Three regional water utilities are about to tender for replacement AC servo motors on their sludge presses and dosing screws, and I want us in it. The new motor has to bolt in where the old one came out, so the front is fixed: 180 mm square flange, 114.3 h7 pilot into a recess 4 mm deep, four M12 cap screws on a 200 mm circle, and a 35 h6 shaft ending 79 mm from the mounting face with a 10 x 8 x 56 key. The bedplates are steel, about 550 x 550 x 30 mm. Cables come down from above and end in a size 28 four-pole power plug (35 A) and a shell 14, 19-pole feedback plug. The existing 400 V drives want 2,500-line incremental feedback with commutation tracks, and a winding thermistor.

We need 3 kW: 19 N m continuous at 1,500 rpm in 40 °C air, 48 N m peak, 3,000 rpm top, and no notching when it creeps. The shaft lies level and takes 1,500 N sideways, 42 mm out from the face, plus 500 N endways. Nothing has to be held with the power off. Bearings should last 20,000 hours at 1,500 rpm. These places are dusty and get hosed, so IP65 with the plugs in. Stay within 290 mm behind the face and 170 mm above the shaft axis (plugs out), and under 25 kg, since one fitter lifts it.

Among compliant bids the lowest price wins, so aim for a works cost of €340 at 5,000 a year. The utilities' own workshops must be able to change bearings and seals with parts any dealer stocks. We're a motor works: tooling has to pay back in three years, and final assembly is by hand at benches, so no shimming or sorting of parts.

**Design reasoning**

## What the press asks of the shaft

19 N m at 1,500 rpm (157 rad/s) is 2,985 W. The side load sets the bearings. With bearing centres 19.5 and 172 mm behind the face, 1,500 N acting 42 mm in front puts 1,500 × 61.5 / 152.5 = 605 N on the rear bearing and 2,105 N on the front one.

The shaft is hardly stressed. At the 35 mm step, 38 mm from the load, bending gives 57 N m, or 13.5 MPa. Peak torque adds 5.7 MPa of shear. Even tripled for the notches at step and keyseat, the two combine to about 50 MPa, against a fatigue limit of about 250 MPa for C45. Stiffness is ample too: even at 38 mm diameter throughout, the shaft would bow about 0.006 mm between bearings, against 0.7 mm of running clearance.

## Getting the torque into 290 mm and 25 kg

| Choice | Taken | Rejected, and why |
|---|---|---|
| Magnets | NdFeB, 80 mm stack | Ferrite gives about 0.33 T in the gap against 0.9 T. The stack grows to about 218 mm and the motor to 398 mm behind the face |
| Cooling | Ribs and the bedplate | A fan and cowl would have to fit in the 30 mm left, and would draw in dust |
| Frame | Aluminium | The frame parts weigh about 4.3 kg. In iron they would weigh about 11.5 kg and take the motor from 20 to 27 kg |
| Winding | One coil per tooth | Overlapping coils have longer end turns and need more handwork |
| Feedback | Sensor board facing a shaft magnet | A self-contained encoder brings its own bearings and coupling, which work against the cost aim |

## Twelve teeth, eight poles

A gap field of 0.9 T peak over a 40.8 × 80 mm pole gives 0.9 × 2/π × 3,267 mm² = 1.87 mWb. Each phase has four coils of 30 turns. With a winding factor of 0.866 that is 1.65 N m/A.

This combination notches every 15°. The magnets therefore sit in two rows turned 7.5° apart, so that one row's notch meets the other's peak. The skew costs a factor of cos 15°, leaving 1.59 N m/A: 12 A for 19 N m and 30 A for 48 N m, inside the plug's 35 A. Back EMF at 3,000 rpm is about 290 V between lines.

Each phase has about 28.5 m of 1.4 mm copper, or 0.43 Ω hot. Copper loss is 3 × 11.9² × 0.43 = 183 W. Iron loss adds an estimated 80 W.

The stator uses 0.5 mm electrical steel. The rotor core carries steady flux, so 2 mm plain steel will do. That wastes the slug from the stator bore, but leaves 40 sheets to press on instead of 160. At 3,000 rpm each 38 g magnet pulls outward with about 182 N. Glue on a 32 × 40 mm flat sees 0.14 MPa, and a 0.3 mm glass band backs it up.

## Holding steel in a hot aluminium tube

The stack is 0.25 mm larger than its 165 mm bore. Aluminium gives up 0.0019 mm per kelvin, so about 0.1 mm remains at 100 °C. Taking the housing as a ring only 4.5 mm thick, with friction of 0.12, that holds some 900 N m, so no key is needed. Hoop stress at 20 °C is 69,000 × 0.25 / 165 = 105 MPa on average, against a yield of about 170 MPa, which suits a sound extrusion better than a porous casting. The peaks at the groove roots, where the wall thins to 3.8 mm, and under the power pedestal's screw holes have yet to be worked out.

An extrusion also gives ribs and recessed corners in one section. The recess leaves 2 mm beside the 18 mm head of an M12 cap screw.

## One bearing fixed, one free

The front bearing is a 6209. With 620 N of thrust, spring included, and the rotor's weight, its equivalent load is 0.56 × 2,140 + 1.9 × 620 = 2.4 kN. At a 33 kN rating that is about 30,000 h at 1,500 rpm. A thin-section 45 mm bearing rated at 14 kN would last under 3,000 h.

Thrust into the motor passes through a circlip to the inner ring, then from the outer ring to a retainer with four M4 screws. The retainer stands 0.3 mm off its bosses and springs down, so it clamps any standard ring without shims.

The rear 6206 slides in the shield against a wave spring. Between bearings the aluminium outgrows the shaft by about 0.12 mm over a 70 K rise.

## Water out, cables in

Spigots with 1.5 mm O-rings, squeezed 22%, seal the three frame joints. A 40 × 52 × 7 lip seal runs on a hardened track at 6.3 m/s at top speed.

Both sockets stand upright on pedestals over flat gaskets. The pedestals' screws end in blind holes, so they open no leak path. The power socket's rubber cap carries that socket's gasket in the same moulding.

A ring-shaped board joins the coils. Three 2.5 mm² leads run round the potted winding under ties, 12 mm clear of the rotor. The earth lead has slack and its own screw. Three thermistor beads, one per phase, report through the feedback socket. The feedback cable is clipped at the encoder and looped in the cover.

## Pieces and how they are made

| Piece | Material | Process and what it asks |
|---|---|---|
| Housing | 6063-T6 | Extruded, bored; one constant section |
| Flange, shield, cover, pedestals | A380 | Die-cast; draft, cored corners, 0.6 mm stock on the main turned faces |
| Shaft | C45 | Turned, milled, hardened at the seal, ground |
| Retainer, balance plates | 6061-T6 | Turned from tube |
| Stator and rotor sheets | M400-50A; DC01 | Stamped |
| Slot liners | PET | Die-cut, folded hot |
| Slot wedges | PPS-GF40 | Sawn from profile |
| End insulators | PA6-GF30 V0 | Injection-moulded |
| Coils | Copper | Needle-wound |
| Wiring and encoder boards | FR4 | Etched |
| Encoder hub | Brass C360 | Turned |
| Encoder body, lid | PBT-GF30 V0 | Injection-moulded |
| Gaskets; socket cap | NBR | Die-cut; moulded |
| Label | PET | Die-cut |

Bearings, seals, keys, magnets, sockets and screws are bought.

## Bench order and workshop order

The potted stator drops into the housing at 160 °C. The power socket is wired while the bore is still empty. The rotor, already joined to the flange by the retainer, enters from the front. Shield, lip seal, encoder and cover follow. A probe through the lid's window writes the encoder's zero, so the hub needs no careful clocking.

For new bearings, the workshop takes off the output key and four M8 screws and draws flange and rotor out forwards. The 14 mm encoder hub passes the 19.9 mm bore ahead of it and stays on the shaft, so the zero is kept. The retainer's screws are then in reach, with a driver passing 11 mm outside the rotor. The strong magnets call for a guide, since they can snatch the rotor into the bore and crush fingers. One that keeps the rotor central and feeds it in and out by screw has to be worked out and tried before release, for our benches and the utilities' workshops alike; it adds a tool to the cost, and the model doesn't have it yet.

## Against the brief

| Target | Verdict |
|---|---|
| 19 and 48 N m, 3,000 rpm | To be tested; 12 A, 30 A and 290 V calculated, and saturation at peak may raise the current |
| Continuous duty at 40 °C | To be tested; winding estimated at 110 °C, thermistor trips at 130 °C |
| Smooth creep | To be tested |
| Nothing held with the power off | No brake fitted |
| No shimming or sorting | Met; the sprung retainer takes up the bearing's 0.12 mm width tolerance within its 0.3 mm gap |
| 1,500 N and 500 N | Met by calculation: 50 of 250 MPa in the shaft, and a retainer sized to clamp with 1,000 N or more against the 500 N |
| 20,000 h | Met for fatigue, 30,000 h; grease life when hot to be tested |
| Mounting face, shaft, plugs | Met; pilot 3.2 mm high |
| Drive feedback | Met in layout; signals to be tested |
| 290 mm and 170 mm | Met: 260 mm, and 153 mm over the closed cap |
| 25 kg | Estimated at 20 kg; to be weighed |
| IP65 | To be tested |
| Workshop repair | Met for the lip seal, a catalogue size; the bearings are too, but changing them is to be tried with the rotor's guide; dealers' stock of the 166 × 1.5 and 162 × 1.5 mm O-rings to be confirmed; missed for the sockets' flat gaskets, which are our own parts. The repair manual must carry full-size templates, so that workshops can cut them from stock 1 and 1.5 mm NBR sheet; the cap loses its tether once its gasket is replaced this way, and whether the power socket's two can be stretched over it, with its leads soldered, is to be tried |
| €340, tooling payback | Not costed; parts, labour and tooling have to be priced at 5,000 a year before we bid; served by the extrusion, the shared casting process, plain rotor steel and the sensor board |

Three weak spots stay open. A burnt winding scraps stator and housing together, because the stator is potted and shrunk in; the utilities must be asked whether they will take the two as one spare. The rear bearing's bare aluminium seat loosens by about 0.05 mm when hot, so its outer ring may creep; the seat needs a steel sleeve or an O-ring, and the model has neither. And the M12 screws have no room for standard 24 mm washers; 20 mm ones (ISO 7092) fit and must be specified, with a tightening torque that the A380 under them can bear.

design.py (build123d, millimetres) builds the pieces and their assembly, and ends with product, the parts list, where each made piece names the folder of its shop programs. Its other words: bodies: what moves as one, the first standing still; joins: how the copies of a body hold; joints: a tree, each at 0 in the pose drawn; flexible: thin and springy; cables: drawn only; order: each copy with the way it comes from, and how far; show: about six seconds of the product at work; stands: false if it is held, hung or bolted down; mounted: what a wall, door or bench holds; in_place: wound, tied or threaded where it sits; carries: the load of its use; yearly: how many are made in a year; spec: the ratings, loads, sizes and flows of such a product; drives: what moves each axis; tools: tool points with their payload. Part 1 of 2:

FILE: design.py
"""AC servo motor, 180 frame: 3 kW, 19 N m at 1500 rpm, 400 V, 12 slots and 8 poles.

Pieces on the motor's axis are drawn as seen from the rear: Y is up, and Z runs rearward from the mounting face.
"""

from functools import cache
from math import cos, degrees, hypot, radians, sin, sqrt, tan

from build123d import *


# Mounting face of the 180 frame
FRAME, FLANGE_T, FLANGE_CORNER = 180, 18, 15
PILOT_D, PILOT_H = 114.28, 3.2  # 114.3 h7
MOUNT_R, MOUNT_D, MOUNT_ANGLE, MOUNT_CHAMFER = 100, 13.5, 45, 0.8  # for M12 bolts
TIE_R, TIE_ANGLE, TIE_SCREW = 93, 30, 8
TIE_BORE_D, TIE_BORE_DEPTH = 14, 8.5

# Shop practice
STOCK = 0.6  # on die-cast faces that are machined
RIM_WALL = 2.8  # round cored pockets
DRAFT_OUT, DRAFT_IN, DRAFT_SHORT = 1.2, 2, 4
LEAD_IN, SLIP = 0.5, 0.04
PITCH = {3: 0.5, 4: 0.7, 5: 0.8, 8: 1.25}
TAP_DRILL = {3: 2.5, 4: 3.3, 5: 4.2, 8: 6.8}
CLEARANCE = {3: 3.4, 4: 4.5, 5: 5.5, 8: 9}
SCREW_L = dict(frame=25, retainer=16, cover=16, power=45, signal=30, earth=8, encoder=8, lid=13, clip=9.5)

# Housing
HOUSING_END = 177
SIDE_W, WALL_R, RECESS_R = 112, 87, 88
RIBS, RIB_PITCH, RIB_T, RIB_DEPTH = 14, 8.4, 2.8, 16
LAND_W, TOP_GROOVES, TOP_PITCH, TOP_GROOVE_W = 70, 3, 6.8, 4.8
SERRATIONS, SERRATION_FROM, SERRATION_PITCH, SERRATION_R = 6, 73, 2.3, 0.6
BEADS, BEAD_STEP, BEAD_W, BEAD_H = 3, 2.8, 3.2, 1
BORE_D, EXTRUDED_BORE_D, REGISTER_D, REGISTER_DEPTH = 165, 163, 169, 5.5
TIE_TAP, TIE_DRILL, LAND_TAP, LAND_DRILL = 19, 23, 6.1, 7.2
LEAD_HOLE_D, LEAD_HOLE_Z, BUSH_WALL, BUSH_BARB, LAND_GRIP = 13, 159, 0.8, 0.5, 8.9
EARTH_AT, EARTH_SCREW = (-5, 142), 4  # x and z on the top land
LABEL, LABEL_Z = (31, 10, 0.1), 72

# Spigots and their O-rings
SPIGOT_H, SPIGOT_WALL = 5, 2.8
CORD, GROOVE_W, GROOVE_DEPTH, GROOVE_FROM = 1.5, 2, 1.15, 1.5

# Bearings and lip seal: bore, outside, width
FRONT_BEARING, FRONT_BEARING_Z = (45, 85, 19), 10  # 6209
REAR_BEARING, REAR_BEARING_Z = (30, 62, 16), 164  # 6206
SEAL = (40, 52, 7)  # DIN 3760
WAVE_SPRING, WAVE_T, WAVES, WAVE_ROOM, WAVE_SQUEEZE = (52, 61), 0.5, 4, 3, 0.2
CIRCLIP_T, CIRCLIP_GROOVE_D, CIRCLIP_GROOVE_W = 1.75, 42.5, 1.85  # DIN 471 for 45

# Inside of the flange, and the bearing retainer
FLANGE_WEB, PILOT_FLOOR, BOSS_WALL, CAST_RIBS, CAST_RIB_T = 4, 1.5, 4.5, 8, 4
POCKET_FROM, POCKET_CORNER, MOUNT_BOSS_D, TIE_BOSS_D = 17.5, 1.1, 21, 19
SEAL_BOSS_D, SEAL_BOSS_END, SEAL_THROAT_D, RELIEF_D = 60, 6.5, 47, 78
RETAINER_D, RETAINER_BORE, RETAINER_T, RETAINER_NOSE = 138, 55, 5, 1.5  # its bore centres it on the shaft's collar until the nose enters
RETAINER_GAP = 0.3  # over its bosses, so that it clamps any 6209 (19 +0/-0.12 wide) with 1000 N or more
RETAINER_R, RETAINER_SCREW, RETAINER_TAP, RETAINER_DRILL, RETAINER_BOSS_D = 63, 4, 12.5, 15.5, 8  # a straight driver passes 11 from the rotor
SUNK_HEAD_D = 2.24 * RETAINER_SCREW  # ISO 10642
DOWEL, DOWEL_DEPTH, DOWEL_DRILL, DOWEL_FIT, DOWEL_PLAY = (3, 10), 6, (2.8, 8), 0.02, 0.3  # clocks the retainer

# Rear shield and cover
SHIELD_END, COVER_END = 188, 260
SHIELD_WEB, SHIELD_BORE_D, SEAT_D, SEAT_H = 5, 24, 58, 2
EAR_POCKET_TO, EAR_PIN_D, EAR_PIN_ANGLE = 40, 3.5, 10.5
GROMMET_R, GROMMET_ANGLE, GROMMET_HOLE = 62, 45, 8
COVER_R, COVER_WALL, COVER_EDGE = 80, 3.5, 5
COVER_BORE_D, COLLAR_H = 165, 8.5
FIN_R, FIN_T, FIN_STEP, SIDE_FINS, FIN_DRAFT = 86, 3.4, 5, 15, 0.6
TOP_FINS = (65, 70, 110, 115)
PAD_W, PAD_Y = 46, 88
PAD_ROOF, PAD_TAP, PAD_DRILL = 80.5, 5.2, 6
PLUG_HOLE_D = 21  # passes the encoder's plug, so that the harness is made on the bench
HEAD_RELIEF_D, HEAD_RELIEF_DEPTH = 16, 9  # round the heads of the frame screws
EAR_ANGLE, EAR_W, EAR_T, COVER_SCREW = 60, 13, 7, 5

# Shaft
SHAFT_D, SHAFT_OUT, SHOULDER_OUT = 34.99, 79, 4  # 35 h6
CENTRE_D, CENTRE_DRILL, CENTRE_DEPTH = 5.3, 2.5, 5.5  # DIN 332 A
COLLAR_D, CORE_SEAT_D, NECK_D, TAIL_D, STUB_D, STUB_L, REAR_CENTRE_D = 54, 50, 38, 12, 7.98, 6, 3
BEARING_FIT, CORE_FIT, SHRINK_FIT = 0.012, 0.04, 0.09
OUTPUT_KEY, OUTPUT_KEY_Z, OUTPUT_KEY_DEPTH = (10, 8, 56), -42, 5
CORE_KEY, CORE_KEY_DEPTH = (14, 9, 70), 5.5  # DIN 6885 A
ROTOR_POSE = -45

# Stator
STACK_Z, STACK_L, STATOR_SHEET_T = 57, 80, 0.5
STATOR_FIT = 0.25  # shrunk in at 160 C; the aluminium gives up 0.0019 a kelvin, which leaves 0.1 of grip at 100 C
TEETH, STATOR_BORE_D, TOOTH_W, SLOT_IN, SLOT_OUT, SLOT_MOUTH = 12, 105, 15, 55, 72.5, 3.5
PEG_R, PEG_D, PEG_L, WELD_GROOVE_R = 76, 3, 4, 1.5
LINER_T, LINER_CUFF, LINER_BEND = 0.25, 3, 0.4
WEDGE_W, WEDGE_T, WEDGE_OVER = 6.4, 1, 10
CHEEK_T, CHEEK_W, INSULATOR_H = 1.6, 24, 18
COPPER_D, WIRE_D, WIRE_PITCH, WIRE_TAIL = 1.4, 1.5, 1.55, 20.5  # IEC 60317 grade 2, drawn over its enamel and wound close
# First and last row of each layer, counted from the yoke: 30 turns. The outer two stop short, which leaves a lane of 5 for the winder's needle.
LAYERS = ((0, 10), (10, 1), (1, 6), (6, 0))
WIRING_BOARD, BOARD_T, TAIL_HOLE, LEAD_PAD_HOLE, LEAD_PAD_R = (108, 152), 1.6, 1.6, 2.4, 71
POTTING, POTTING_FRONT, POTTING_REAR = (106, 160), 19, 22
THERMISTOR_D, THERMISTOR_L, THERMISTOR_LEAD_D, THERMISTOR_EXIT_R, THERMISTOR_COILS = 3, 6, 1.6, 77.5, (0, 30, 60)
LEAD_D, LEAD_PITCH, LEAD_BEND, FIRST_COIL = 2.8, 2.9, 9, 240  # 2.5 mm2 leads in FEP; coils U1, V1 and W1 lie opposite the power socket
LEAD_TIE, LEAD_TIE_HEAD, LEAD_TIE_ANGLES = (2.5, 1), 4.5, (120, 165, 210)

# Rotor
POLES, SKEW, ROTOR_D, BAND_T, CORE_D = 8, 7.5, 103, 0.3, 100.4
ROTOR_SHEET_T = 2  # the core carries a steady flux, so its sheets may be thick
MAGNET_W, MAGNET_CROWN, MAGNET_EDGE = 32, 5, 1.8
LIGHTENING_R, LIGHTENING_D = 35.5, 11
PLATE_D, PLATE_T, PLATE_HUB_D, PLATE_L, BALANCE_R, BALANCE_D = 92, 4, 62, 10, 39, 5  # the rim stays under the magnets, whose ends are free

# Encoder
HUB_Z, HUB_D, HUB_L, HUB_BORE_D, HUB_BORE_L, HUB_SCREW, HUB_SCREW_Z = 196, 14, 10, 8, 6.5, 3, 3
SENSOR_MAGNET, SENSOR_GAP = (6, 2.5), 2
ENCODER_D, ENCODER_WALL, ENCODER_H, ENCODER_BOARD_D = 56, 2, 25, 50
ENCODER_FIX_R, ENCODER_FIX_ANGLE, ENCODER_SCREW = 20, 45, 3
POST_R, POST_D, POST_CORE_D, POST_PILOT, POST_PILOT_DEPTH = 21, 5.4, 2.6, 1.75, 7
LID_SCREW, LID_HOLE, LID_T = 2.2, 2.4, 1.6
BOARD_PLAY, CENTRING_RIB_T = 0.1, 1.6
PIN_PITCH, HEADER_W, HEADER_H, HEADER_WALL, HEADER_FLOOR, PLUG_H = 1.25, 4.25, 4.05, 0.6, 1.6, 5.7  # JST GH, which latches
CABLE_WAYS, CABLE_PLUG_AT, SENSOR_WAYS, SENSOR_PLUG_AT = 15, (0, -12), 2, (10.5, 16)
TEST_PADS, TEST_PAD_PITCH, TEST_PADS_AT, TEST_WINDOW_W = 7, 2.54, (-5, 14.5), 4  # for the probe that sets the zero through the closed lid
SIGNAL_CABLE_D, CABLE_BEND, SERVICE_LOOP_R, SENSOR_WIRE_D = 5.4, 17, 45, 1
CLIP_W, CLIP_T, CLIP_REACH, CLIP_SCREW, CLIP_POST_D, CLIP_PILOT, CLIP_PILOT_DEPTH = 7, 1, 7.5, 2.9, 6.8, 2.3, 9

# Connector stations: side, height between the gaskets, bore, screw spacing, screw, foot, upper gasket
POWER, POWER_Z = dict(side=41.5, height=33.5, bore=34, spacing=32, screw=4, foot=7, gasket=1.5), 151
SIGNAL, SIGNAL_Z = dict(side=30, height=22, bore=22, spacing=23, screw=3, foot=5.6, gasket=1), 208
GASKET_T, SQUEEZED, GASKET_WEB = 1, 0.8, 3.2
PEDESTAL_CORNER, PEDESTAL_LIP, PEDESTAL_DRAFT, PANEL_DEPTH, PANEL_MARGIN = 2.5, 3, 0.9, 1, 4.5
POWER_FLANGE, POWER_BARREL, POWER_BACK = (41, 4.5), (36, 20), (26, 6)  # size 28 flange socket
POWER_PIN_R, POWER_PIN_D, POWER_CUP = 7, 3.5, 12
SIGNAL_FLANGE, SIGNAL_BARREL, SIGNAL_BACK = (28.6, 2), (22.2, 11.3), (17.5, 5)  # MIL-DTL-26482 shell 14
SIGNAL_PIN_PITCH, SIGNAL_CUP = 3.3, 9
CAP_D, CAP_SKIRT, CAP_TOP_D, CAP_TOP_T, CAP_DISH, CAP_GRIP = 43, 14.5, 46, 2.5, (30, 0.5), 0.4
CAP_BEAD = (2, 0.5)  # the raised ring round the dish
TAB_REACH, TAB_W, TETHER_W = 31, 13, 8
LUG_T, LUG_REACH, LUG_BARREL, EARTH_LOOP_R = 0.8, 10, (4.4, 5), 14
EARTH_WASHER = (4.3, 9, 0.5)  # DIN 137, drawn flat

# Places that follow from the sizes
STATOR_COUNT, ROTOR_COUNT = round(STACK_L / STATOR_SHEET_T), round(STACK_L / ROTOR_SHEET_T)
STACK_END, STACK_MID = STACK_Z + STACK_L, STACK_Z + STACK_L / 2
SEAL_END = SEAL[2] - PILOT_H
FRONT_BEARING_END, REAR_BEARING_END = FRONT_BEARING_Z + FRONT_BEARING[2], REAR_BEARING_Z + REAR_BEARING[2]
BOSS_END = FRONT_BEARING_END + RETAINER_NOSE
REAR_BOSS_Z, SHIELD_FLOOR, SEAT_Z = REAR_BEARING_Z - 2, SHIELD_END - SHIELD_WEB, SHIELD_END + SEAT_H
SPIGOT_R, COVER_SPIGOT_R = (REGISTER_D - SLIP) / 2, (COVER_BORE_D - SLIP) / 2
FRONT_SEAT_R, REAR_SEAT_R = (FRONT_BEARING[1] + BEARING_FIT) / 2, (REAR_BEARING[1] + 2 * BEARING_FIT) / 2
RETAINER_Z, RETAINER_END = BOSS_END + RETAINER_GAP, BOSS_END + RETAINER_GAP + RETAINER_T
FLAT_R = ROTOR_D / 2 - MAGNET_CROWN
WIRING_BOARD_Z, POTTING_END = STACK_END + INSULATOR_H, STACK_END + POTTING_REAR
ENCODER_BOARD_Z = HUB_Z + HUB_L + SENSOR_GAP
POST_H, LID_Z = ENCODER_BOARD_Z - SEAT_Z, SEAT_Z + ENCODER_H
PLUG_TOP = ENCODER_BOARD_Z + BOARD_T + HEADER_FLOOR + PLUG_H
CLIP_AT = (CABLE_PLUG_AT[0] - CLIP_REACH, CABLE_PLUG_AT[1] + CABLE_BEND + CLIP_W / 2)
CLIP_Z = PLUG_TOP + CABLE_BEND - SIGNAL_CABLE_D / 2 - CLIP_T
SLOT_HALF, WIRE_STAND_OFF = 180 / TEETH, LINER_T + WIRE_D / 2
CAP_H = POWER["gasket"] * SQUEEZED + POWER_FLANGE[1] + POWER_BARREL[1] + CAP_TOP_T
UP, DOWN = (Align.CENTER, Align.CENTER, Align.MIN), (Align.CENTER, Align.CENTER, Align.MAX)


def polar(r, angle):
    return r * cos(radians(angle)), r * sin(radians(angle))


def circle_of(r, count, start):
    return [polar(r, start + k * 360 / count) for k in range(count)]


def lean(depth, draft=DRAFT_IN):
    return depth * tan(radians(draft))


def section(points):
    """Half section through the axis, from (r, z), or (r, z, fillet) at a rounded corner."""
    with BuildSketch(Plane.XZ) as half:
        Polygon(*[p[:2] for p in points], align=None)
        for r, z, radius in (p for p in points if len(p) == 3):
            fillet(half.vertices().sort_by_distance((r, z, 0))[0], radius)
    return half.sketch


def spigot(r, root, way):
    """Outline of a turned spigot from its tip to its root, with lead-in and O-ring groove."""
    tip, near, far = root + way * SPIGOT_H, root + way * GROOVE_FROM, root + way * (GROOVE_FROM + GROOVE_W)
    return [(r - 2 * LEAD_IN, tip + way * 0.8), (r, tip - way * 0.8), (r, far), (r - GROOVE_DEPTH, far), (r - GROOVE_DEPTH, near), (r, near), (r, root)]


def on_top(y, z):
    """A plane that looks up, on the motor's centre line."""
    return Plane(origin=(0, y, z), x_dir=(1, 0, 0), z_dir=(0, 1, 0))


def register(r, mouth, way):
    """Outline of the bore that takes a spigot, with a lead-in for the O-ring."""
    return [(r + LEAD_IN, mouth), (r, mouth + way * 2 * LEAD_IN), (r, mouth + way * REGISTER_DEPTH)]


# ---------------------------------------------------------------- frame

def flange_pockets():  # the corners are cored from the back, round the bosses of the mounting bolts and the frame screws
    with BuildSketch() as pockets:
        RectangleRounded(FRAME - 2 * RIM_WALL, FRAME - 2 * RIM_WALL, FLANGE_CORNER - RIM_WALL)
        Circle(SPIGOT_R + STOCK + 0.3, mode=Mode.SUBTRACT)
        with PolarLocations(0, 2, 0, 180):
            Rectangle(FRAME, 2 * POCKET_FROM, mode=Mode.SUBTRACT)
        with PolarLocations(TIE_R, 4, TIE_ANGLE):
            Circle(TIE_BOSS_D / 2, mode=Mode.SUBTRACT)
        with PolarLocations(MOUNT_R, 4, MOUNT_ANGLE):
            Circle(MOUNT_BOSS_D / 2, mode=Mode.SUBTRACT)
            Rectangle(2 * MOUNT_BOSS_D, CAST_RIB_T, mode=Mode.SUBTRACT)
        fillet(pockets.vertices().filter_by(lambda v: abs(min(abs(v.X), abs(v.Y)) - FRAME / 2 + FLANGE_CORNER) > 0.01), POCKET_CORNER)
    return pockets.sketch


@cache
def flange_casting():
    front, back, nose, top, rim = -STOCK, FLANGE_T + STOCK, -PILOT_H - STOCK, BOSS_END + STOCK, FLANGE_T + SPIGOT_H
    seal, seat, boss = SEAL[1] / 2 - STOCK, FRONT_SEAT_R - STOCK, FRONT_SEAT_R + BOSS_WALL
    ring, ledge, throat = SPIGOT_R - SPIGOT_WALL, FRONT_BEARING_Z + STOCK, SEAL_THROAT_D / 2 - STOCK
    with BuildPart() as casting:
        with BuildSketch(Plane.XY.offset(back)):
            RectangleRounded(FRAME, FRAME, FLANGE_CORNER)
        extrude(amount=front - back, taper=DRAFT_OUT)
        Cylinder(SPIGOT_R - 1, 2 * top, mode=Mode.SUBTRACT)
        revolve(section([
            (seal, nose), (PILOT_D / 2 + STOCK / 2, nose), (PILOT_D / 2 + STOCK, front), (SPIGOT_R + STOCK, front), (SPIGOT_R + STOCK, back),
            (SPIGOT_R + STOCK / 2, rim), (ring, rim), (ring - lean(rim - FLANGE_WEB, 1.5), FLANGE_WEB, 1.5),
            (PILOT_D / 2 - 2, FLANGE_WEB), (PILOT_D / 2 - FLANGE_WEB, PILOT_FLOOR, 1), (boss + lean(top - PILOT_FLOOR, DRAFT_OUT), PILOT_FLOOR, 1),
            (boss, top), (seat, top), (seat - lean(top - ledge), ledge), (RELIEF_D / 2, ledge), (RELIEF_D / 2 - lean(ledge - PILOT_FLOOR, DRAFT_SHORT), PILOT_FLOOR, 1),
            (SEAL_BOSS_D / 2 + 1, PILOT_FLOOR, 1), (SEAL_BOSS_D / 2, SEAL_BOSS_END), (throat, SEAL_BOSS_END),
            (throat, SEAL_END - STOCK), (seal - lean(SEAL[2], DRAFT_SHORT), SEAL_END - STOCK)]), Axis.Z)
        # Ribs between bearing boss and spigot
        with BuildSketch(Plane.XY.offset(FLANGE_T)):
            with PolarLocations((boss + ring) / 2, CAST_RIBS):
                Rectangle(ring - boss + 3, CAST_RIB_T - 1)
        extrude(amount=PILOT_FLOOR - FLANGE_T, taper=-DRAFT_OUT)
        # Bosses for the retainer's screws and dowel
        with Locations((0, 0, top)), Locations((RETAINER_R, 0), *circle_of(RETAINER_R, 4, MOUNT_ANGLE)):
            Cone(RETAINER_BOSS_D / 2 + lean(top - PILOT_FLOOR, 1), RETAINER_BOSS_D / 2, top - PILOT_FLOOR, align=DOWN)
        # Cored corners and holes
        with BuildSketch(Plane.XY.offset(back)):
            add(flange_pockets())
        extrude(amount=FLANGE_WEB - back, taper=DRAFT_IN, mode=Mode.SUBTRACT)
        with Locations((0, 0, front)):
            for r, angle, d, depth in ((MOUNT_R, MOUNT_ANGLE, MOUNT_D, back - front), (TIE_R, TIE_ANGLE, CLEARANCE[TIE_SCREW], back - front),
                                       (TIE_R, TIE_ANGLE, TIE_BORE_D, TIE_BORE_DEPTH)):
                with PolarLocations(r, 4, angle):
                    Cone((d - STOCK) / 2, (d - STOCK) / 2 - lean(depth), depth, align=UP, mode=Mode.SUBTRACT)
    return casting.part


def make_front_flange():
    far, seal, throat = FRAME, SEAL[1] / 2, SEAL_THROAT_D / 2
    with BuildPart() as flange:
        add(flange_casting())
        # Mounting face, pilot and seal bore
        revolve(section([
            (0, SEAL_END), (seal, SEAL_END), (seal, LEAD_IN - PILOT_H), (seal + LEAD_IN, -PILOT_H), (PILOT_D / 2 - LEAD_IN, -PILOT_H),
            (PILOT_D / 2, LEAD_IN - PILOT_H), (PILOT_D / 2, 0), (far, 0), (far, -2 * PILOT_H), (0, -2 * PILOT_H)]), Axis.Z, mode=Mode.SUBTRACT)
        # Back face, spigot and bearing seat
        revolve(section([
            (0, 0), (throat, 0), (throat, FRONT_BEARING_Z), (FRONT_SEAT_R, FRONT_BEARING_Z), (FRONT_SEAT_R, BOSS_END - LEAD_IN),
            (FRONT_SEAT_R + LEAD_IN, BOSS_END), (SPIGOT_R - 2 * LEAD_IN, BOSS_END), *spigot(SPIGOT_R, FLANGE_T, 1),
            (far, FLANGE_T), (far, 2 * BOSS_END), (0, 2 * BOSS_END)]), Axis.Z, mode=Mode.SUBTRACT)
        with Locations(Rot(180, 0, 0)), PolarLocations(MOUNT_R, 4, MOUNT_ANGLE):
            CounterSinkHole(MOUNT_D / 2, MOUNT_D / 2 + MOUNT_CHAMFER, 2 * FLANGE_T, 90)
        with Locations(Rot(180, 0, 0)), PolarLocations(TIE_R, 4, -TIE_ANGLE):
            CounterBoreHole(CLEARANCE[TIE_SCREW] / 2, TIE_BORE_D / 2, TIE_BORE_DEPTH, 2 * FLANGE_T)
        with Locations((0, 0, BOSS_END)), PolarLocations(RETAINER_R, 4, MOUNT_ANGLE):
            CounterBoreHole(TAP_DRILL[RETAINER_SCREW] / 2, RETAINER_SCREW / 2, RETAINER_TAP, RETAINER_DRILL)
        with Locations((RETAINER_R, 0, BOSS_END)):
            CounterBoreHole(DOWEL_DRILL[0] / 2, (DOWEL[0] - DOWEL_FIT) / 2, DOWEL_DEPTH, DOWEL_DRILL[1])
    return flange.part


def body_outline():
    """The outline that housing and rear shield share: a square with its corners recessed for the mounting bolts."""
    with BuildSketch() as outline:
        Rectangle(FRAME, SIDE_W)
        Rectangle(SIDE_W, FRAME)
        Circle(RECESS_R)
        fillet(outline.vertices().filter_by(lambda v: hypot(v.X, v.Y) > RECESS_R + 1), 1)
        fillet(outline.vertices().filter_by(lambda v: hypot(v.X, v.Y) < RECESS_R + 1), 1.5)
    return outline.sketch


def groove_floor(offset, width):
    """How far from the axis a groove's floor lies: on the wall, but shallow over a screw."""
    if abs(offset - polar(TIE_R, TIE_ANGLE)[1]) < width / 2 + TIE_SCREW / 2 + 2:
        return WALL_R
    return max(sqrt(WALL_R**2 - offset**2), FRAME / 2 - RIB_DEPTH)


@cache
def housing_profile():
    side = [((k - (RIBS - 2) / 2) * RIB_PITCH, RIB_PITCH - RIB_T) for k in range(RIBS - 1)]
    top = [(way * (LAND_W / 2 + TOP_GROOVE_W / 2 + k * TOP_PITCH), TOP_GROOVE_W) for way in (1, -1) for k in range(TOP_GROOVES)]
    with BuildSketch() as profile:
        add(body_outline())
        for turn, grooves in ((0, side), (90, top), (180, side), (270, side)):
            for offset, width in grooves:
                with Locations(Rot(0, 0, turn)), Locations((groove_floor(offset, width), offset)):
                    RectangleRounded(2 * RIB_DEPTH, width, 1.8, align=(Align.MIN, Align.CENTER), mode=Mode.SUBTRACT)
        with PolarLocations(0, 4), Locations((SERRATION_FROM + (SERRATIONS - 1) * SERRATION_PITCH / 2, 0)):
            with GridLocations(SERRATION_PITCH, SIDE_W, SERRATIONS, 2):
                Circle(SERRATION_R, mode=Mode.SUBTRACT)
        with PolarLocations(0, 4, MOUNT_ANGLE), PolarLocations(RECESS_R, BEADS, -BEAD_STEP * (BEADS - 1) / 2, BEAD_STEP * BEADS):
            RectangleRounded(2 * BEAD_H, BEAD_W, 0.5)
        Circle(EXTRUDED_BORE_D / 2, mode=Mode.SUBTRACT)
    return profile.sketch


def stator_seat():
    r, mouth = BORE_D / 2, FLANGE_T + REGISTER_DEPTH
    return [(r + LEAD_IN, mouth), (r, mouth + 2 * LEAD_IN), (r, STACK_END)]


def make_housing():
    with BuildPart() as housing:
        with BuildSketch(Plane.XY.offset(FLANGE_T)):
            add(housing_profile())
        extrude(amount=HOUSING_END - FLANGE_T)
        # Registers and stator seat
        revolve(section([(0, FLANGE_T), *register(REGISTER_D / 2, FLANGE_T, 1), *stator_seat(), (0, STACK_END)]), Axis.Z, mode=Mode.SUBTRACT)
        revolve(section([(0, HOUSING_END), *register(REGISTER_D / 2, HOUSING_END, -1), (0, HOUSING_END - REGISTER_DEPTH)]), Axis.Z, mode=Mode.SUBTRACT)
        for end, angle in ((Pos(0, 0, FLANGE_T) * Rot(180, 0, 0), -TIE_ANGLE), (Pos(0, 0, HOUSING_END), TIE_ANGLE)):
            with Locations(end), PolarLocations(TIE_R, 4, angle):
                CounterBoreHole(TAP_DRILL[TIE_SCREW] / 2, TIE_SCREW / 2, TIE_TAP, TIE_DRILL)
        # Under the power pedestal: blind holes for its screws, and inside its gasket the lead hole and the earth screw
        with Locations(on_top(FRAME / 2, POWER_Z)), GridLocations(POWER["spacing"], POWER["spacing"], 2, 2):
            CounterBoreHole(TAP_DRILL[POWER["screw"]] / 2, POWER["screw"] / 2, LAND_TAP, LAND_DRILL)
        with Locations(on_top(FRAME / 2, LEAD_HOLE_Z)):
            Hole(LEAD_HOLE_D / 2, RIB_DEPTH)
        with Locations(on_top(FRAME / 2, EARTH_AT[1])), Locations((EARTH_AT[0], 0)):
            Hole(EARTH_SCREW / 2, RIB_DEPTH)
    return housing.part


def shield_pockets():  # the eight ears are cored from the front, on both sides of their screws
    with BuildSketch() as pockets:
        with PolarLocations(0, 4), GridLocations(1, POCKET_FROM + EAR_POCKET_TO, 1, 2):
            Rectangle(FRAME / 2 - RIM_WALL - STOCK, EAR_POCKET_TO - POCKET_FROM, align=(Align.MIN, Align.CENTER))
        Circle(SPIGOT_R + 2 * STOCK, mode=Mode.SUBTRACT)
        fillet(pockets.vertices(), POCKET_CORNER)
        with PolarLocations(0, 4, MOUNT_ANGLE), PolarLocations(RECESS_R, 2, -EAR_PIN_ANGLE, 4 * EAR_PIN_ANGLE):
            Circle(EAR_PIN_D / 2)
    return pockets.sketch


@cache
def shield_casting():
    front, back, rim, tail = HOUSING_END - STOCK, SHIELD_END + STOCK, HOUSING_END - SPIGOT_H, SHIELD_END + SPIGOT_H
    seat, boss, nose, floor = REAR_SEAT_R - STOCK, REAR_SEAT_R + BOSS_WALL, REAR_BOSS_Z - STOCK, SHIELD_FLOOR - STOCK
    ring, inner, hole = SPIGOT_R - SPIGOT_WALL, COVER_SPIGOT_R - SPIGOT_WALL, SHIELD_BORE_D / 2 - STOCK
    with BuildPart() as casting:
        with BuildSketch(Plane.XY.offset(front)):
            add(body_outline())
        extrude(amount=back - front, taper=DRAFT_OUT)
        Cylinder(SPIGOT_R - 1, 2 * tail, mode=Mode.SUBTRACT)
        revolve(section([
            (seat, nose), (boss, nose), (boss + lean(SHIELD_FLOOR - nose), SHIELD_FLOOR, 2), (ring - lean(SHIELD_FLOOR - rim), SHIELD_FLOOR, 1),
            (ring, rim), (SPIGOT_R + STOCK / 2, rim), (SPIGOT_R + STOCK, front), (SPIGOT_R + STOCK, back), (COVER_SPIGOT_R + STOCK, back),
            (COVER_SPIGOT_R + STOCK / 2, tail), (inner, tail), (inner - lean(SPIGOT_H, DRAFT_SHORT), SHIELD_END, 1.5),
            (SEAT_D / 2 + 1, SHIELD_END, 1), (SEAT_D / 2, SEAT_Z + STOCK), (hole, SEAT_Z + STOCK),
            (hole - lean(SEAT_Z - floor, DRAFT_SHORT), floor), (seat - lean(floor - nose), floor)]), Axis.Z)
        # Ribs between bearing boss and spigot
        with BuildSketch(Plane.XY.offset(rim + 2)):
            with PolarLocations((boss + ring) / 2, CAST_RIBS, 180 / CAST_RIBS):
                Rectangle(ring - boss + 3, CAST_RIB_T - 1)
        extrude(amount=SHIELD_FLOOR - rim - 2, taper=-DRAFT_IN)
        # Cored ears and holes
        with BuildSketch(Plane.XY.offset(SHIELD_FLOOR)):
            add(shield_pockets())
        extrude(amount=front - SHIELD_FLOOR, taper=-DRAFT_SHORT, mode=Mode.SUBTRACT)
        with Locations((0, 0, front)):
            for angle, d in ((TIE_ANGLE, CLEARANCE[TIE_SCREW]), (EAR_ANGLE, TAP_DRILL[COVER_SCREW])):
                with PolarLocations(TIE_R, 4, angle):
                    Cone((d - STOCK / 2) / 2 - lean(back - front), (d - STOCK / 2) / 2, back - front, align=UP, mode=Mode.SUBTRACT)
    return casting.part


def make_rear_shield():
    far, hole, nose, tail = FRAME, SHIELD_BORE_D / 2, REAR_BOSS_Z - 2, SHIELD_END + 2 * SPIGOT_H
    with BuildPart() as shield:
        add(shield_casting())
        # Front face, spigot, bearing seat and encoder pilot
        revolve(section([
            (0, tail), (hole, tail), (hole, SHIELD_FLOOR), (REAR_SEAT_R, SHIELD_FLOOR), (REAR_SEAT_R, REAR_BOSS_Z + LEAD_IN),
            (REAR_SEAT_R + LEAD_IN, REAR_BOSS_Z), (SPIGOT_R - 2 * LEAD_IN, REAR_BOSS_Z), *spigot(SPIGOT_R, HOUSING_END, -1),
            (far, HOUSING_END), (far, nose), (0, nose)]), Axis.Z, mode=Mode.SUBTRACT)
        # Rear face, the cover's spigot and the encoder's seat
        revolve(section([
            (hole - 1, SEAT_Z - LEAD_IN - 1), (hole + LEAD_IN, SEAT_Z), (SEAT_D, SEAT_Z), (SEAT_D, tail - 1), (COVER_SPIGOT_R - 2 * LEAD_IN, tail - 1),
            *spigot(COVER_SPIGOT_R, SHIELD_END, 1), (far, SHIELD_END), (far, tail), (hole - 1, tail)]), Axis.Z, mode=Mode.SUBTRACT)
        with Locations((0, 0, SHIELD_END)):
            with PolarLocations(TIE_R, 4, TIE_ANGLE):
                Hole(CLEARANCE[TIE_SCREW] / 2, RIB_DEPTH)
            with PolarLocations(TIE_R, 4, EAR_ANGLE):
                Hole(COVER_SCREW / 2, RIB_DEPTH)
            with PolarLocations(ENCODER_FIX_R, 2, ENCODER_FIX_ANGLE):
                Hole(ENCODER_SCREW / 2, RIB_DEPTH)
            with Locations(polar(GROMMET_R, GROMMET_ANGLE)):
                Hole(GROMMET_HOLE / 2, RIB_DEPTH)
    return shield.part


@cache
def cover_casting():
    foot, step, collar = SHIELD_END - STOCK, SHIELD_END + REGISTER_DEPTH - STOCK / 2, SHIELD_END + COLLAR_H
    length, inner, mouth, end = COVER_END - foot, COVER_R - COVER_WALL, (COVER_BORE_D - STOCK) / 2, COVER_END - COVER_WALL
    fins = [side + (k - (SIDE_FINS - 1) / 2) * FIN_STEP for side in (0, 180, 270) for k in range(SIDE_FINS)] + list(TOP_FINS)
    with BuildPart() as casting:
        revolve(section([(0, foot), (FIN_R + 0.3, foot), (FIN_R + 0.1, collar, 1), (COVER_R, collar), (COVER_R - lean(COVER_END - collar, DRAFT_OUT), COVER_END, COVER_EDGE),
                         (0, COVER_END)]), Axis.Z)
        with BuildSketch(Plane.XY.offset(foot)):
            with Locations([Rot(0, 0, angle) for angle in fins]), Locations((FIN_R, 0)):
                Rectangle(FIN_R - inner + COVER_EDGE, FIN_T, align=(Align.MAX, Align.CENTER))
        extrude(amount=length - 1, taper=FIN_DRAFT)
        # Flat land for the signal pedestal
        with BuildSketch(Plane.XY.offset(foot)):
            with Locations((0, PAD_Y + STOCK / 2 + lean(length, FIN_DRAFT))):
                Rectangle(PAD_W, PAD_Y - inner + 2 * COVER_EDGE, align=(Align.CENTER, Align.MAX))
        extrude(amount=length - 1, taper=FIN_DRAFT)
        # Ears for the cover's screws
        with BuildSketch(Plane.XY.offset(foot)):
            with PolarLocations((TIE_R + inner) / 2, 4, EAR_ANGLE):
                SlotCenterToCenter(TIE_R - inner, EAR_W)
        extrude(amount=EAR_T + STOCK, taper=DRAFT_IN)
        # The inside follows the land
        revolve(section([(0, foot), (mouth, foot), (mouth - lean(step - foot), step), (inner, step), (inner - lean(end - step, DRAFT_OUT), end, 2), (0, end)]),
                Axis.Z, mode=Mode.SUBTRACT)
        with BuildSketch(Plane.XY.offset(step)) as roof:
            Circle(mouth - STOCK / 2)
            Rectangle(PAD_W - 2 * RIM_WALL, PAD_ROOF, align=(Align.CENTER, Align.MIN), mode=Mode.INTERSECT)
            fillet(roof.vertices().group_by(Axis.Y)[1], 2)
        extrude(amount=end - step - 1, taper=1, mode=Mode.SUBTRACT)
    return casting.part


def make_rear_cover():
    with BuildPart() as cover:
        add(cover_casting())
        # Joint face and register
        revolve(section([(0, HOUSING_END), (FRAME, HOUSING_END), (FRAME, SHIELD_END), *register(COVER_BORE_D / 2, SHIELD_END, 1), (0, SHIELD_END + REGISTER_DEPTH)]),
                Axis.Z, mode=Mode.SUBTRACT)
        with Locations(on_top(PAD_Y, SIGNAL_Z)):
            Box(PAD_W + 4, FRAME, COVER_WALL, align=UP, mode=Mode.SUBTRACT)
            Hole(PLUG_HOLE_D / 2, RIB_DEPTH)
            with GridLocations(SIGNAL["spacing"], SIGNAL["spacing"], 2, 2):
                CounterBoreHole(TAP_DRILL[SIGNAL["screw"]] / 2, SIGNAL["screw"] / 2, PAD_TAP, PAD_DRILL)
        with Locations((0, 0, SHIELD_END)), PolarLocations(TIE_R, 4, EAR_ANGLE):
            Hole(CLEARANCE[COVER_SCREW] / 2, RIB_DEPTH)
        # The collar is relieved at the frame screws
        with Locations((0, 0, SHIELD_END)), PolarLocations(TIE_R, 4, TIE_ANGLE):
            Hole(HEAD_RELIEF_D / 2, HEAD_RELIEF_DEPTH)
    return cover.part


def retainer_outline():
    """Nose, joint face and rim, then the bore and the recess that clears the bearing's inner ring and shield."""
    nose, face, rim, bore = FRONT_SEAT_R - SLIP, FRONT_BEARING_END, RETAINER_D / 2, RETAINER_BORE / 2
    return [(RELIEF_D / 2, face), (nose - LEAD_IN, face), (nose, face + LEAD_IN), (nose, RETAINER_Z), (rim - LEAD_IN, RETAINER_Z), (rim, RETAINER_Z + LEAD_IN),
            (rim, RETAINER_END), (bore, RETAINER_END), (bore, RETAINER_Z), (RELIEF_D / 2, RETAINER_Z)]


def make_bearing_retainer():  # it bears on the bearing's outer ring alone, and springs when its screws draw it down
    with BuildPart() as retainer:
        revolve(section(retainer_outline()), Axis.Z)
        with Locations((0, 0, RETAINER_END)):
            with PolarLocations(RETAINER_R, 4, MOUNT_ANGLE):
                CounterSinkHole(CLEARANCE[RETAINER_SCREW] / 2, SUNK_HEAD_D / 2, counter_sink_angle=90)
            with Locations((RETAINER_R, 0)):
                Hole((DOWEL[0] + DOWEL_PLAY) / 2)
    return retainer.part


def make_label():
    with BuildPart() as label:
        with BuildSketch():
            RectangleRounded(LABEL[0], LABEL[1], 1)
        extrude(amount=LABEL[2])
    return label.part


# ---------------------------------------------------------------- rotor

def shaft_steps():
    """Diameter, start and end of each step, from the output end."""
    diameters = (SHAFT_D, SEAL[0], FRONT_BEARING[0] + BEARING_FIT, COLLAR_D, CORE_SEAT_D, NECK_D, REAR_BEARING[0] + BEARING_FIT, TAIL_D, STUB_D)
    ends = (-SHAFT_OUT, -SHOULDER_OUT, SEAL_END + LEAD_IN, FRONT_BEARING_END, STACK_Z - PLATE_L, STACK_END + PLATE_L + 2,
            REAR_BEARING_Z, REAR_BEARING_END + 1, HUB_Z, HUB_Z + STUB_L)
    return list(zip(diameters, ends, ends[1:]))


def shaft_outline():
    """Each step has a lead-in on the side from which its part is pushed on."""
    points = []
    for d, start, end in shaft_steps():
        points += [(d / 2 - LEAD_IN, start), (d / 2, start + LEAD_IN)] if start <= FRONT_BEARING_END else [(d / 2, start)]
        points += [(d / 2, end - LEAD_IN), (d / 2 - LEAD_IN, end)] if end > FRONT_BEARING_END else [(d / 2, end)]
    return points


def make_shaft():
    with BuildPart() as shaft:
        revolve(section([(0, -SHAFT_OUT), *shaft_outline(), (0, HUB_Z + STUB_L)]), Axis.Z)
        with Locations(Pos(0, 0, -SHAFT_OUT) * Rot(180, 0, 0)):
            CounterSinkHole(CENTRE_DRILL / 2, CENTRE_D / 2, CENTRE_DEPTH, 60)
        # Rear centre, circlip groove and keyseats
        with Locations((0, 0, HUB_Z + STUB_L)):
            Cone(0, REAR_CENTRE_D / 2, REAR_CENTRE_D / 2 / tan(radians(30)), align=DOWN, mode=Mode.SUBTRACT)
        with BuildSketch(Plane.XY.offset(FRONT_BEARING_Z)):
            Circle(COLLAR_D / 2)
            Circle(CIRCLIP_GROOVE_D / 2, mode=Mode.SUBTRACT)
        extrude(amount=-CIRCLIP_GROOVE_W, mode=Mode.SUBTRACT)
        for (width, height, length), floor, middle in keyseats():
            with BuildSketch(Plane.YZ.offset(floor)):
                with Locations((0, middle)):
                    SlotOverall(length, width, rotation=90)
            extrude(amount=height, mode=Mode.SUBTRACT)
    return shaft.part


def keyseats():
    return [(OUTPUT_KEY, SHAFT_D / 2 - OUTPUT_KEY_DEPTH, OUTPUT_KEY_Z), (CORE_KEY, CORE_SEAT_D / 2 - CORE_KEY_DEPTH, STACK_MID)]


def rotor_outline():
    """The core's rim: a flat for each magnet, with nibs between them."""
    with BuildSketch() as rim:
        Circle(CORE_D / 2)
        with PolarLocations(FLAT_R, POLES, SKEW / 2):
            Rectangle(MAGNET_CROWN, MAGNET_W + 0.2, align=(Align.MIN, Align.CENTER), mode=Mode.SUBTRACT)
    return rim.sketch


def make_rotor_lamination():  # the poles lie half the skew off the keyway, so the rear row is the same sheet turned over
    with BuildPart() as sheet:
        with BuildSketch():
            add(rotor_outline())
            Circle((CORE_SEAT_D - CORE_FIT) / 2, mode=Mode.SUBTRACT)
            RectangleRounded(CORE_SEAT_D / 2 - CORE_KEY_DEPTH + CORE_KEY[1] + 0.3, CORE_KEY[0] + SLIP, 0.3, align=(Align.MIN, Align.CENTER), mode=Mode.SUBTRACT)
            with PolarLocations(LIGHTENING_R, POLES, 180 / POLES):
                Circle(LIGHTENING_D / 2, mode=Mode.SUBTRACT)
        extrude(amount=ROTOR_SHEET_T)
    return sheet.part


def magnet_outline():
    with BuildSketch() as loaf:
        with BuildLine():
            Polyline((MAGNET_EDGE, MAGNET_W / 2), (0, MAGNET_W / 2), (0, -MAGNET_W / 2), (MAGNET_EDGE, -MAGNET_W / 2))
            ThreePointArc((MAGNET_EDGE, -MAGNET_W / 2), (MAGNET_CROWN, 0), (MAGNET_EDGE, MAGNET_W / 2))
        make_face()
    return loaf.sketch


def make_magnet():
    with BuildPart() as magnet:
        extrude(magnet_outline(), STACK_L / 2, dir=(0, 0, 1))
    return magnet.part


def make_rotor_band():  # glass tape and its resin, turned to size
    with BuildPart() as band:
        for z, turn in ((0, SKEW / 2), (STACK_L / 2, -SKEW / 2)):
            with BuildSketch(Plane.XY.offset(z)):
                Circle(ROTOR_D / 2 + BAND_T)
                Circle(CORE_D / 2, mode=Mode.SUBTRACT)
                with PolarLocations(FLAT_R, POLES, turn):
                    add(magnet_outline(), mode=Mode.SUBTRACT)
            extrude(amount=STACK_L / 2)
    return band.part


def plate_outline():
    bore, hub, rim = (CORE_SEAT_D - SHRINK_FIT) / 2, PLATE_HUB_D / 2, PLATE_D / 2
    return [(bore + LEAD_IN, PLATE_L), (hub - LEAD_IN, PLATE_L), (hub, PLATE_L - LEAD_IN), (hub, PLATE_T), (rim - LEAD_IN, PLATE_T),
            (rim, PLATE_T - LEAD_IN), (rim, 0), (bore + LEAD_IN, 0), (bore, LEAD_IN), (bore, PLATE_L - LEAD_IN)]


def make_balance_plate():  # the holes take balancing putty
    with BuildPart() as plate:
        revolve(section(plate_outline()), Axis.Z)
        with PolarLocations(BALANCE_R, POLES):
            Hole(BALANCE_D / 2)
    return plate.part


# ---------------------------------------------------------------- stator

def slot_wall():
    """Tooth tips, flanks and floor of a slot that lies along X, from one side of its mouth to the other."""
    tip = lean(SLOT_IN, SLOT_HALF) - SLOT_MOUTH / 2 / cos(radians(SLOT_HALF))
    corners = [(SLOT_IN, tip), (SLOT_IN, TOOTH_W / 2), (SLOT_OUT, TOOTH_W / 2), (SLOT_OUT, lean(SLOT_OUT, SLOT_HALF))]
    side = [tuple(Vector(*corner).rotate(Axis.Z, -SLOT_HALF))[:2] for corner in corners]
    return side + [(x, -y) for x, y in side[-2::-1]]


def slot_outline():
    with BuildSketch() as slot:
        Polygon((STATOR_BORE_D / 2 - 2, -SLOT_MOUTH / 2), *slot_wall(), (STATOR_BORE_D / 2 - 2, SLOT_MOUTH / 2), align=None)
        fillet(slot.vertices().filter_by(lambda v: abs(v.Y) > SLOT_MOUTH), LINER_BEND + LINER_T)
    return slot.sketch


def make_stator_lamination():
    with BuildPart() as sheet:
        with BuildSketch():
            Circle((BORE_D + STATOR_FIT) / 2)
            Circle(STATOR_BORE_D / 2, mode=Mode.SUBTRACT)
            with PolarLocations(0, TEETH, SLOT_HALF):
                add(slot_outline(), mode=Mode.SUBTRACT)
            with PolarLocations(PEG_R, TEETH):
                Circle(PEG_D / 2, mode=Mode.SUBTRACT)
            with PolarLocations(BORE_D / 2, TEETH // 2, 2 * SLOT_HALF):
                Circle(WELD_GROOVE_R, mode=Mode.SUBTRACT)
        extrude(amount=STATOR_SHEET_T)
    return sheet.part


def liner_outline():
    with BuildSketch() as film:
        with BuildLine():
            FilletPolyline(*slot_wall(), radius=LINER_BEND + LINER_T)
            offset(amount=LINER_T, side=Side.LEFT)
        make_face()
    return film.sketch


def make_slot_liner():  # it covers floor, flanks and the teeth's tips, right up to the slot's mouth
    with BuildPart() as liner:
        extrude(liner_outline(), STACK_L + 2 * LINER_CUFF, dir=(0, 0, 1))
    return liner.part


def wedge_outline():
    """A T: its foot lies on both ends of the liner and shuts the slot's mouth, and its web stands between the two coils."""
    seat, half, web = (SLOT_IN + LINER_T) / cos(radians(SLOT_HALF)), WEDGE_W / 2, WEDGE_T / 2
    edge, tip = seat - lean(half, SLOT_HALF), (SLOT_OUT - LINER_T) / cos(radians(SLOT_HALF)) - LEAD_IN
    side = [(edge, -half), (edge + WEDGE_T, -half), (seat + WEDGE_T - lean(web, SLOT_HALF), -web), (tip, -web)]
    with BuildSketch() as wedge:
        Polygon((seat, 0), *side, *[(x, -y) for x, y in side[::-1]], align=None)
    return wedge.sketch


def make_slot_wedge():  # slot wedge and phase separator in one, pushed in after winding
    with BuildPart() as wedge:
        extrude(wedge_outline(), STACK_L / 2 + WEDGE_OVER, both=True)
    return wedge.part


def make_end_insulator():  # a half-round saddle for the coil, raised by the liner's cuff, between two cheeks and pegged into the yoke
    with BuildPart() as insulator:
        with BuildSketch(Plane.YZ.offset(SLOT_IN - CHEEK_T / 2)):
            SlotCenterToCenter(2 * LINER_CUFF, TOOTH_W, rotation=90)
            Rectangle(TOOTH_W, TOOTH_W, align=(Align.CENTER, Align.MAX), mode=Mode.SUBTRACT)
        extrude(amount=SLOT_OUT - SLOT_IN + CHEEK_T)
        with BuildSketch():
            with Locations((SLOT_IN - CHEEK_T / 2, 0), (SLOT_OUT + CHEEK_T / 2, 0)):
                Rectangle(CHEEK_T, CHEEK_W)
        extrude(amount=INSULATOR_H, taper=0.6)
        with BuildSketch():
            with Locations((SLOT_OUT + CHEEK_T / 2, 0)):
                Rectangle(PEG_R + PEG_D - SLOT_OUT - CHEEK_T, TOOTH_W / 2, align=(Align.MIN, Align.CENTER))
        extrude(amount=CHEEK_T, taper=DRAFT_IN)
        with Locations((PEG_R, 0)):
            Cone(PEG_D / 2 - 0.15, PEG_D / 2 - 0.03, PEG_L, align=DOWN)
        # The saddle is cored from below
        with BuildSketch(Plane.XZ):
            with Locations(((SLOT_IN + SLOT_OUT) / 2, LINER_CUFF)):
                Trapezoid(SLOT_OUT - SLOT_IN - 1, TOOTH_W / 2 - CHEEK_T, 90 - DRAFT_IN, align=(Align.CENTER, Align.MIN))
        revolve(axis=Axis((0, 0, LINER_CUFF), (1, 0, 0)), mode=Mode.SUBTRACT)
        with BuildSketch(Plane.XY.offset(LINER_CUFF)):
            with Locations(((SLOT_IN + SLOT_OUT) / 2, 0)):
                Rectangle(SLOT_OUT - SLOT_IN - 1, TOOTH_W - 2 * CHEEK_T)
        extrude(amount=-LINER_CUFF, taper=-DRAFT_IN, mode=Mode.SUBTRACT)
    return insulator.part


def coil_legs():
    """Where the wire passes through the slots, in winding order. Rows change at the front, layers at the rear."""
    legs = []
    for layer, (first, last) in enumerate(LAYERS):
        step, y = 1 if last > first else -1, TOOTH_W / 2 + WIRE_STAND_OFF + layer * WIRE_PITCH
        for row in range(first, last, step):
            legs += [(SLOT_OUT - WIRE_STAND_OFF - row * WIRE_PITCH, y), (SLOT_OUT - WIRE_STAND_OFF - (row + step) * WIRE_PITCH, -y)]
    return legs


def coil_tails():
    return [coil_legs()[k] for k in (0, -1)]


def make_coil():  # about the middle of the stack
    legs, half = [Vector(*leg) for leg in coil_legs()], Vector(0, 0, STACK_L / 2 + LINER_CUFF)
    tail = Vector(0, 0, STACK_L / 2 + WIRE_TAIL)
    with BuildPart() as coil:
        with BuildLine() as wire:
            start = legs[0] + tail
            for k, (leg, following) in enumerate(zip(legs, legs[1:])):
                end = half if k % 2 else -half
                Line(start, leg + end)
                start = TangentArc(leg + end, following + end, tangent=end) @ 1
            Line(start, legs[-1] + tail)
        with BuildSketch(Plane(legs[0] + tail)):
            Circle(WIRE_D / 2)
        sweep(path=wire.wire())
    return coil.part


def coil_angles():
    return [FIRST_COIL + k * 360 // TEETH for k in range(TEETH)]


def lead_pads():
    """Where the leads U, V and W stand on the wiring board."""
    return [polar(LEAD_PAD_R, angle) for angle in coil_angles()[:3]]


def make_wiring_board():
    with BuildPart() as board:
        with BuildSketch():
            Circle(WIRING_BOARD[1] / 2)
            Circle(WIRING_BOARD[0] / 2, mode=Mode.SUBTRACT)
            with PolarLocations(0, TEETH), Locations(coil_tails()):
                Circle(TAIL_HOLE / 2, mode=Mode.SUBTRACT)
            with Locations(lead_pads()):
                Circle(LEAD_PAD_HOLE / 2, mode=Mode.SUBTRACT)
        extrude(amount=BOARD_T)
    return board.part


def coil_build(layers):
    """How far so many layers stand off the tooth."""
    return WIRE_STAND_OFF + (layers - 1) * WIRE_PITCH + WIRE_D / 2


def coil_step():
    """Where the outer two layers end."""
    return SLOT_OUT - WIRE_STAND_OFF - (LAYERS[-1][0] + 0.5) * WIRE_PITCH

@cache
def wound_tooth():
    """The room that one tooth's coil and insulators take in the resin."""
    with BuildPart() as room:
        for layers, start in ((2, SLOT_IN), (len(LAYERS), coil_step())):
            with BuildSketch(Plane.YZ.offset(start)):
                SlotCenterToCenter(STACK_L + 2 * LINER_CUFF, TOOTH_W + 2 * coil_build(layers), rotation=90)
            extrude(amount=SLOT_OUT - start)
        with Locations((SLOT_IN - CHEEK_T / 2, 0), (SLOT_OUT + CHEEK_T / 2, 0)):
            Box(CHEEK_T, CHEEK_W, STACK_L + 2 * INSULATOR_H)
        with Locations((SLOT_OUT, 0)):
            Box(PEG_R + PEG_D - SLOT_OUT - CHEEK_T / 2, TOOTH_W / 2, STACK_L + 2 * CHEEK_T, align=(Align.MIN, Align.CENTER, Align.CENTER))
        with Locations(coil_tails()):
            Cylinder(TAIL_HOLE / 2, STACK_L / 2 + WIRE_TAIL, align=UP)
    return room.part


def make_potting():  # resin round the coil ends and through the slots
    inner, outer = POTTING[0] / 2, POTTING[1] / 2
    front, rear = -STACK_L / 2 - POTTING_FRONT, STACK_L / 2 + POTTING_REAR
    with BuildPart() as potting:
        revolve(section([(inner, front), (outer, front, 3), (outer, -STACK_L / 2), (inner, -STACK_L / 2)]), Axis.Z)
        revolve(section([(inner, rear), (outer, rear, 1), (outer, STACK_L / 2), (inner, STACK_L / 2)]), Axis.Z)
        with BuildSketch():
            with PolarLocations(0, TEETH, SLOT_HALF):
                add(slot_outline())
            Circle(inner, mode=Mode.SUBTRACT)
        extrude(amount=STACK_L / 2, both=True)
        with PolarLocations(0, TEETH):
            add(wound_tooth(), mode=Mode.SUBTRACT)
        with PolarLocations(0, TEETH, SLOT_HALF):
            add(make_slot_wedge(), mode=Mode.SUBTRACT)
            with Locations((0, 0, -STACK_L / 2 - LINER_CUFF)):
                add(make_slot_liner(), mode=Mode.SUBTRACT)
        with Locations((0, 0, STACK_L / 2)):
            add(make_thermistor(), mode=Mode.SUBTRACT)
        with BuildSketch(Plane.XY.offset(WIRING_BOARD_Z - STACK_MID)):
            Circle(WIRING_BOARD[1] / 2)
            Circle(WIRING_BOARD[0] / 2, mode=Mode.SUBTRACT)
        extrude(amount=BOARD_T, mode=Mode.SUBTRACT)
        with Locations((0, 0, WIRING_BOARD_Z + BOARD_T - STACK_MID)):
            with Locations(lead_pads()):
                Cylinder(LEAD_PITCH / 2, POTTING_REAR, align=UP, mode=Mode.SUBTRACT)
            with Locations([Rot(0, 0, angle) for angle in LEAD_TIE_ANGLES]):
                add(make_lead_tie(), mode=Mode.SUBTRACT)
    return potting.part


def make_thermistor():  # three beads in series, each lying on the rear end turns of a coil of another phase
    r, height = coil_step() - THERMISTOR_L / 2 - 0.1, LINER_CUFF + TOOTH_W / 2 + coil_build(2) + THERMISTOR_D / 2
    first, last = THERMISTOR_COILS[0], THERMISTOR_COILS[-1]
    with BuildPart() as chain:
        with Locations([Rot(0, 0, angle) * Pos(r, 0, height) for angle in THERMISTOR_COILS]):
            Cylinder(THERMISTOR_D / 2, THERMISTOR_L, rotation=(0, 90, 0))
        with BuildSketch(Plane.XZ.rotated((0, 0, first))):
            with Locations((r, height)):
                Circle(THERMISTOR_LEAD_D / 2)
        revolve(axis=Axis.Z, revolution_arc=last - first)
        # The sleeved pair of leads leaves between two coils and rises outside the wiring board
        with BuildLine(Plane.XZ.rotated((0, 0, GROMMET_ANGLE))) as way:
            FilletPolyline((r, height), (THERMISTOR_EXIT_R, height), (THERMISTOR_EXIT_R, POTTING_REAR), radius=2)
        with BuildSketch(Plane(way.line @ 0, z_dir=way.line % 0)):
            Circle(THERMISTOR_LEAD_D / 2 - 0.1)
        sweep(path=way.wire())
    return chain.part


def make_lead_tie():  # its back lies on the wiring board, cast into the resin; it is closed over the three leads
    (width, strap), height = LEAD_TIE, POTTING_END - WIRING_BOARD_Z - BOARD_T + LEAD_PITCH
    with BuildPart() as tie:
        with BuildSketch(Plane.XZ):
            with Locations((LEAD_PAD_R - LEAD_PITCH, (height + strap) / 2)):
                RectangleRounded(3 * LEAD_PITCH + 2 * strap, height + strap, 2 * strap)
                RectangleRounded(3 * LEAD_PITCH, height - strap, strap, mode=Mode.SUBTRACT)
        extrude(amount=width / 2, both=True)
        with Locations((LEAD_PAD_R - LEAD_PITCH, 0, height)):
            Box(LEAD_TIE_HEAD, LEAD_TIE_HEAD, LEAD_TIE_HEAD - strap, align=UP)
    return tie.part


# ---------------------------------------------------------------- encoder

def make_encoder_hub():
    r, bore, pocket = HUB_D / 2, HUB_BORE_D / 2, (SENSOR_MAGNET[0] + 0.1) / 2
    with BuildPart() as hub:
        revolve(section([(0, HUB_BORE_L), (bore, HUB_BORE_L), (bore, 0.3), (bore + 0.3, 0), (r - 0.3, 0), (r, 0.3), (r, HUB_L - 0.3), (r - 0.3, HUB_L),
                         (pocket, HUB_L), (pocket, HUB_L - SENSOR_MAGNET[1]), (0, HUB_L - SENSOR_MAGNET[1])]), Axis.Z)
        with Locations(hub_screws()):
            Hole(HUB_SCREW / 2, r - bore + 1)
    return hub.part


def hub_screws():
    return [Rot(0, 0, turn) * Pos(HUB_D / 2, 0, HUB_SCREW_Z) * Rot(0, 90, 0) for turn in (0, 90)]


def make_encoder_body():  # an insulating cup, piloted in the shield
    r, pilot = ENCODER_D / 2, (SHIELD_BORE_D - 0.1) / 2
    slope = lean(ENCODER_H, 1)
    with BuildPart() as body:
        revolve(section([(pilot - ENCODER_WALL, -SEAT_H), (pilot - 0.3, -SEAT_H), (pilot, 0.6 - SEAT_H), (pilot, 0), (r - slope, 0, 1), (r, ENCODER_H),
                         (r - ENCODER_WALL, ENCODER_H), (r - slope - ENCODER_WALL, ENCODER_WALL, 1), (pilot - ENCODER_WALL + 0.2, ENCODER_WALL)]), Axis.Z)
        with BuildSketch(Plane.XY.offset(ENCODER_WALL)):
            with PolarLocations(POST_R, 4):
                Circle(POST_D / 2)
        extrude(amount=POST_H - ENCODER_WALL, taper=1)
        with BuildSketch(Plane.XY.offset(ENCODER_WALL)):
            with PolarLocations(POST_R + 1.5, 4):
                Rectangle(r - POST_R - 2.5, CENTRING_RIB_T, align=(Align.MIN, Align.CENTER))
        extrude(amount=POST_H - ENCODER_WALL - 1, taper=0.6)
        # The ribs go on up the wall, where they centre the board
        with BuildSketch(Plane.XY.offset(POST_H - 1)):
            with PolarLocations((ENCODER_BOARD_D + BOARD_PLAY) / 2 - 0.02, 4):
                Rectangle(ENCODER_WALL, CENTRING_RIB_T - 0.4, align=(Align.MIN, Align.CENTER))
        extrude(amount=BOARD_T + 1, taper=1)
        with Locations((0, 0, POST_H)), PolarLocations(POST_R, 4):
            Cone(POST_PILOT / 2 - 0.06, POST_PILOT / 2 + 0.04, POST_PILOT_DEPTH, align=DOWN, mode=Mode.SUBTRACT)
        with PolarLocations(POST_R, 4):
            Cone(POST_CORE_D / 2, POST_CORE_D / 2 - 0.2, POST_H - POST_PILOT_DEPTH - ENCODER_WALL, align=UP, mode=Mode.SUBTRACT)
        with PolarLocations(ENCODER_FIX_R, 2, ENCODER_FIX_ANGLE):
            Hole(CLEARANCE[ENCODER_SCREW] / 2, ENCODER_WALL)
    return body.part


def make_encoder_board():
    with BuildPart() as board:
        with BuildSketch():
            Circle(ENCODER_BOARD_D / 2)
            with PolarLocations(POST_R, 4):
                Circle(LID_HOLE / 2, mode=Mode.SUBTRACT)
        extrude(amount=BOARD_T)
    return board.part
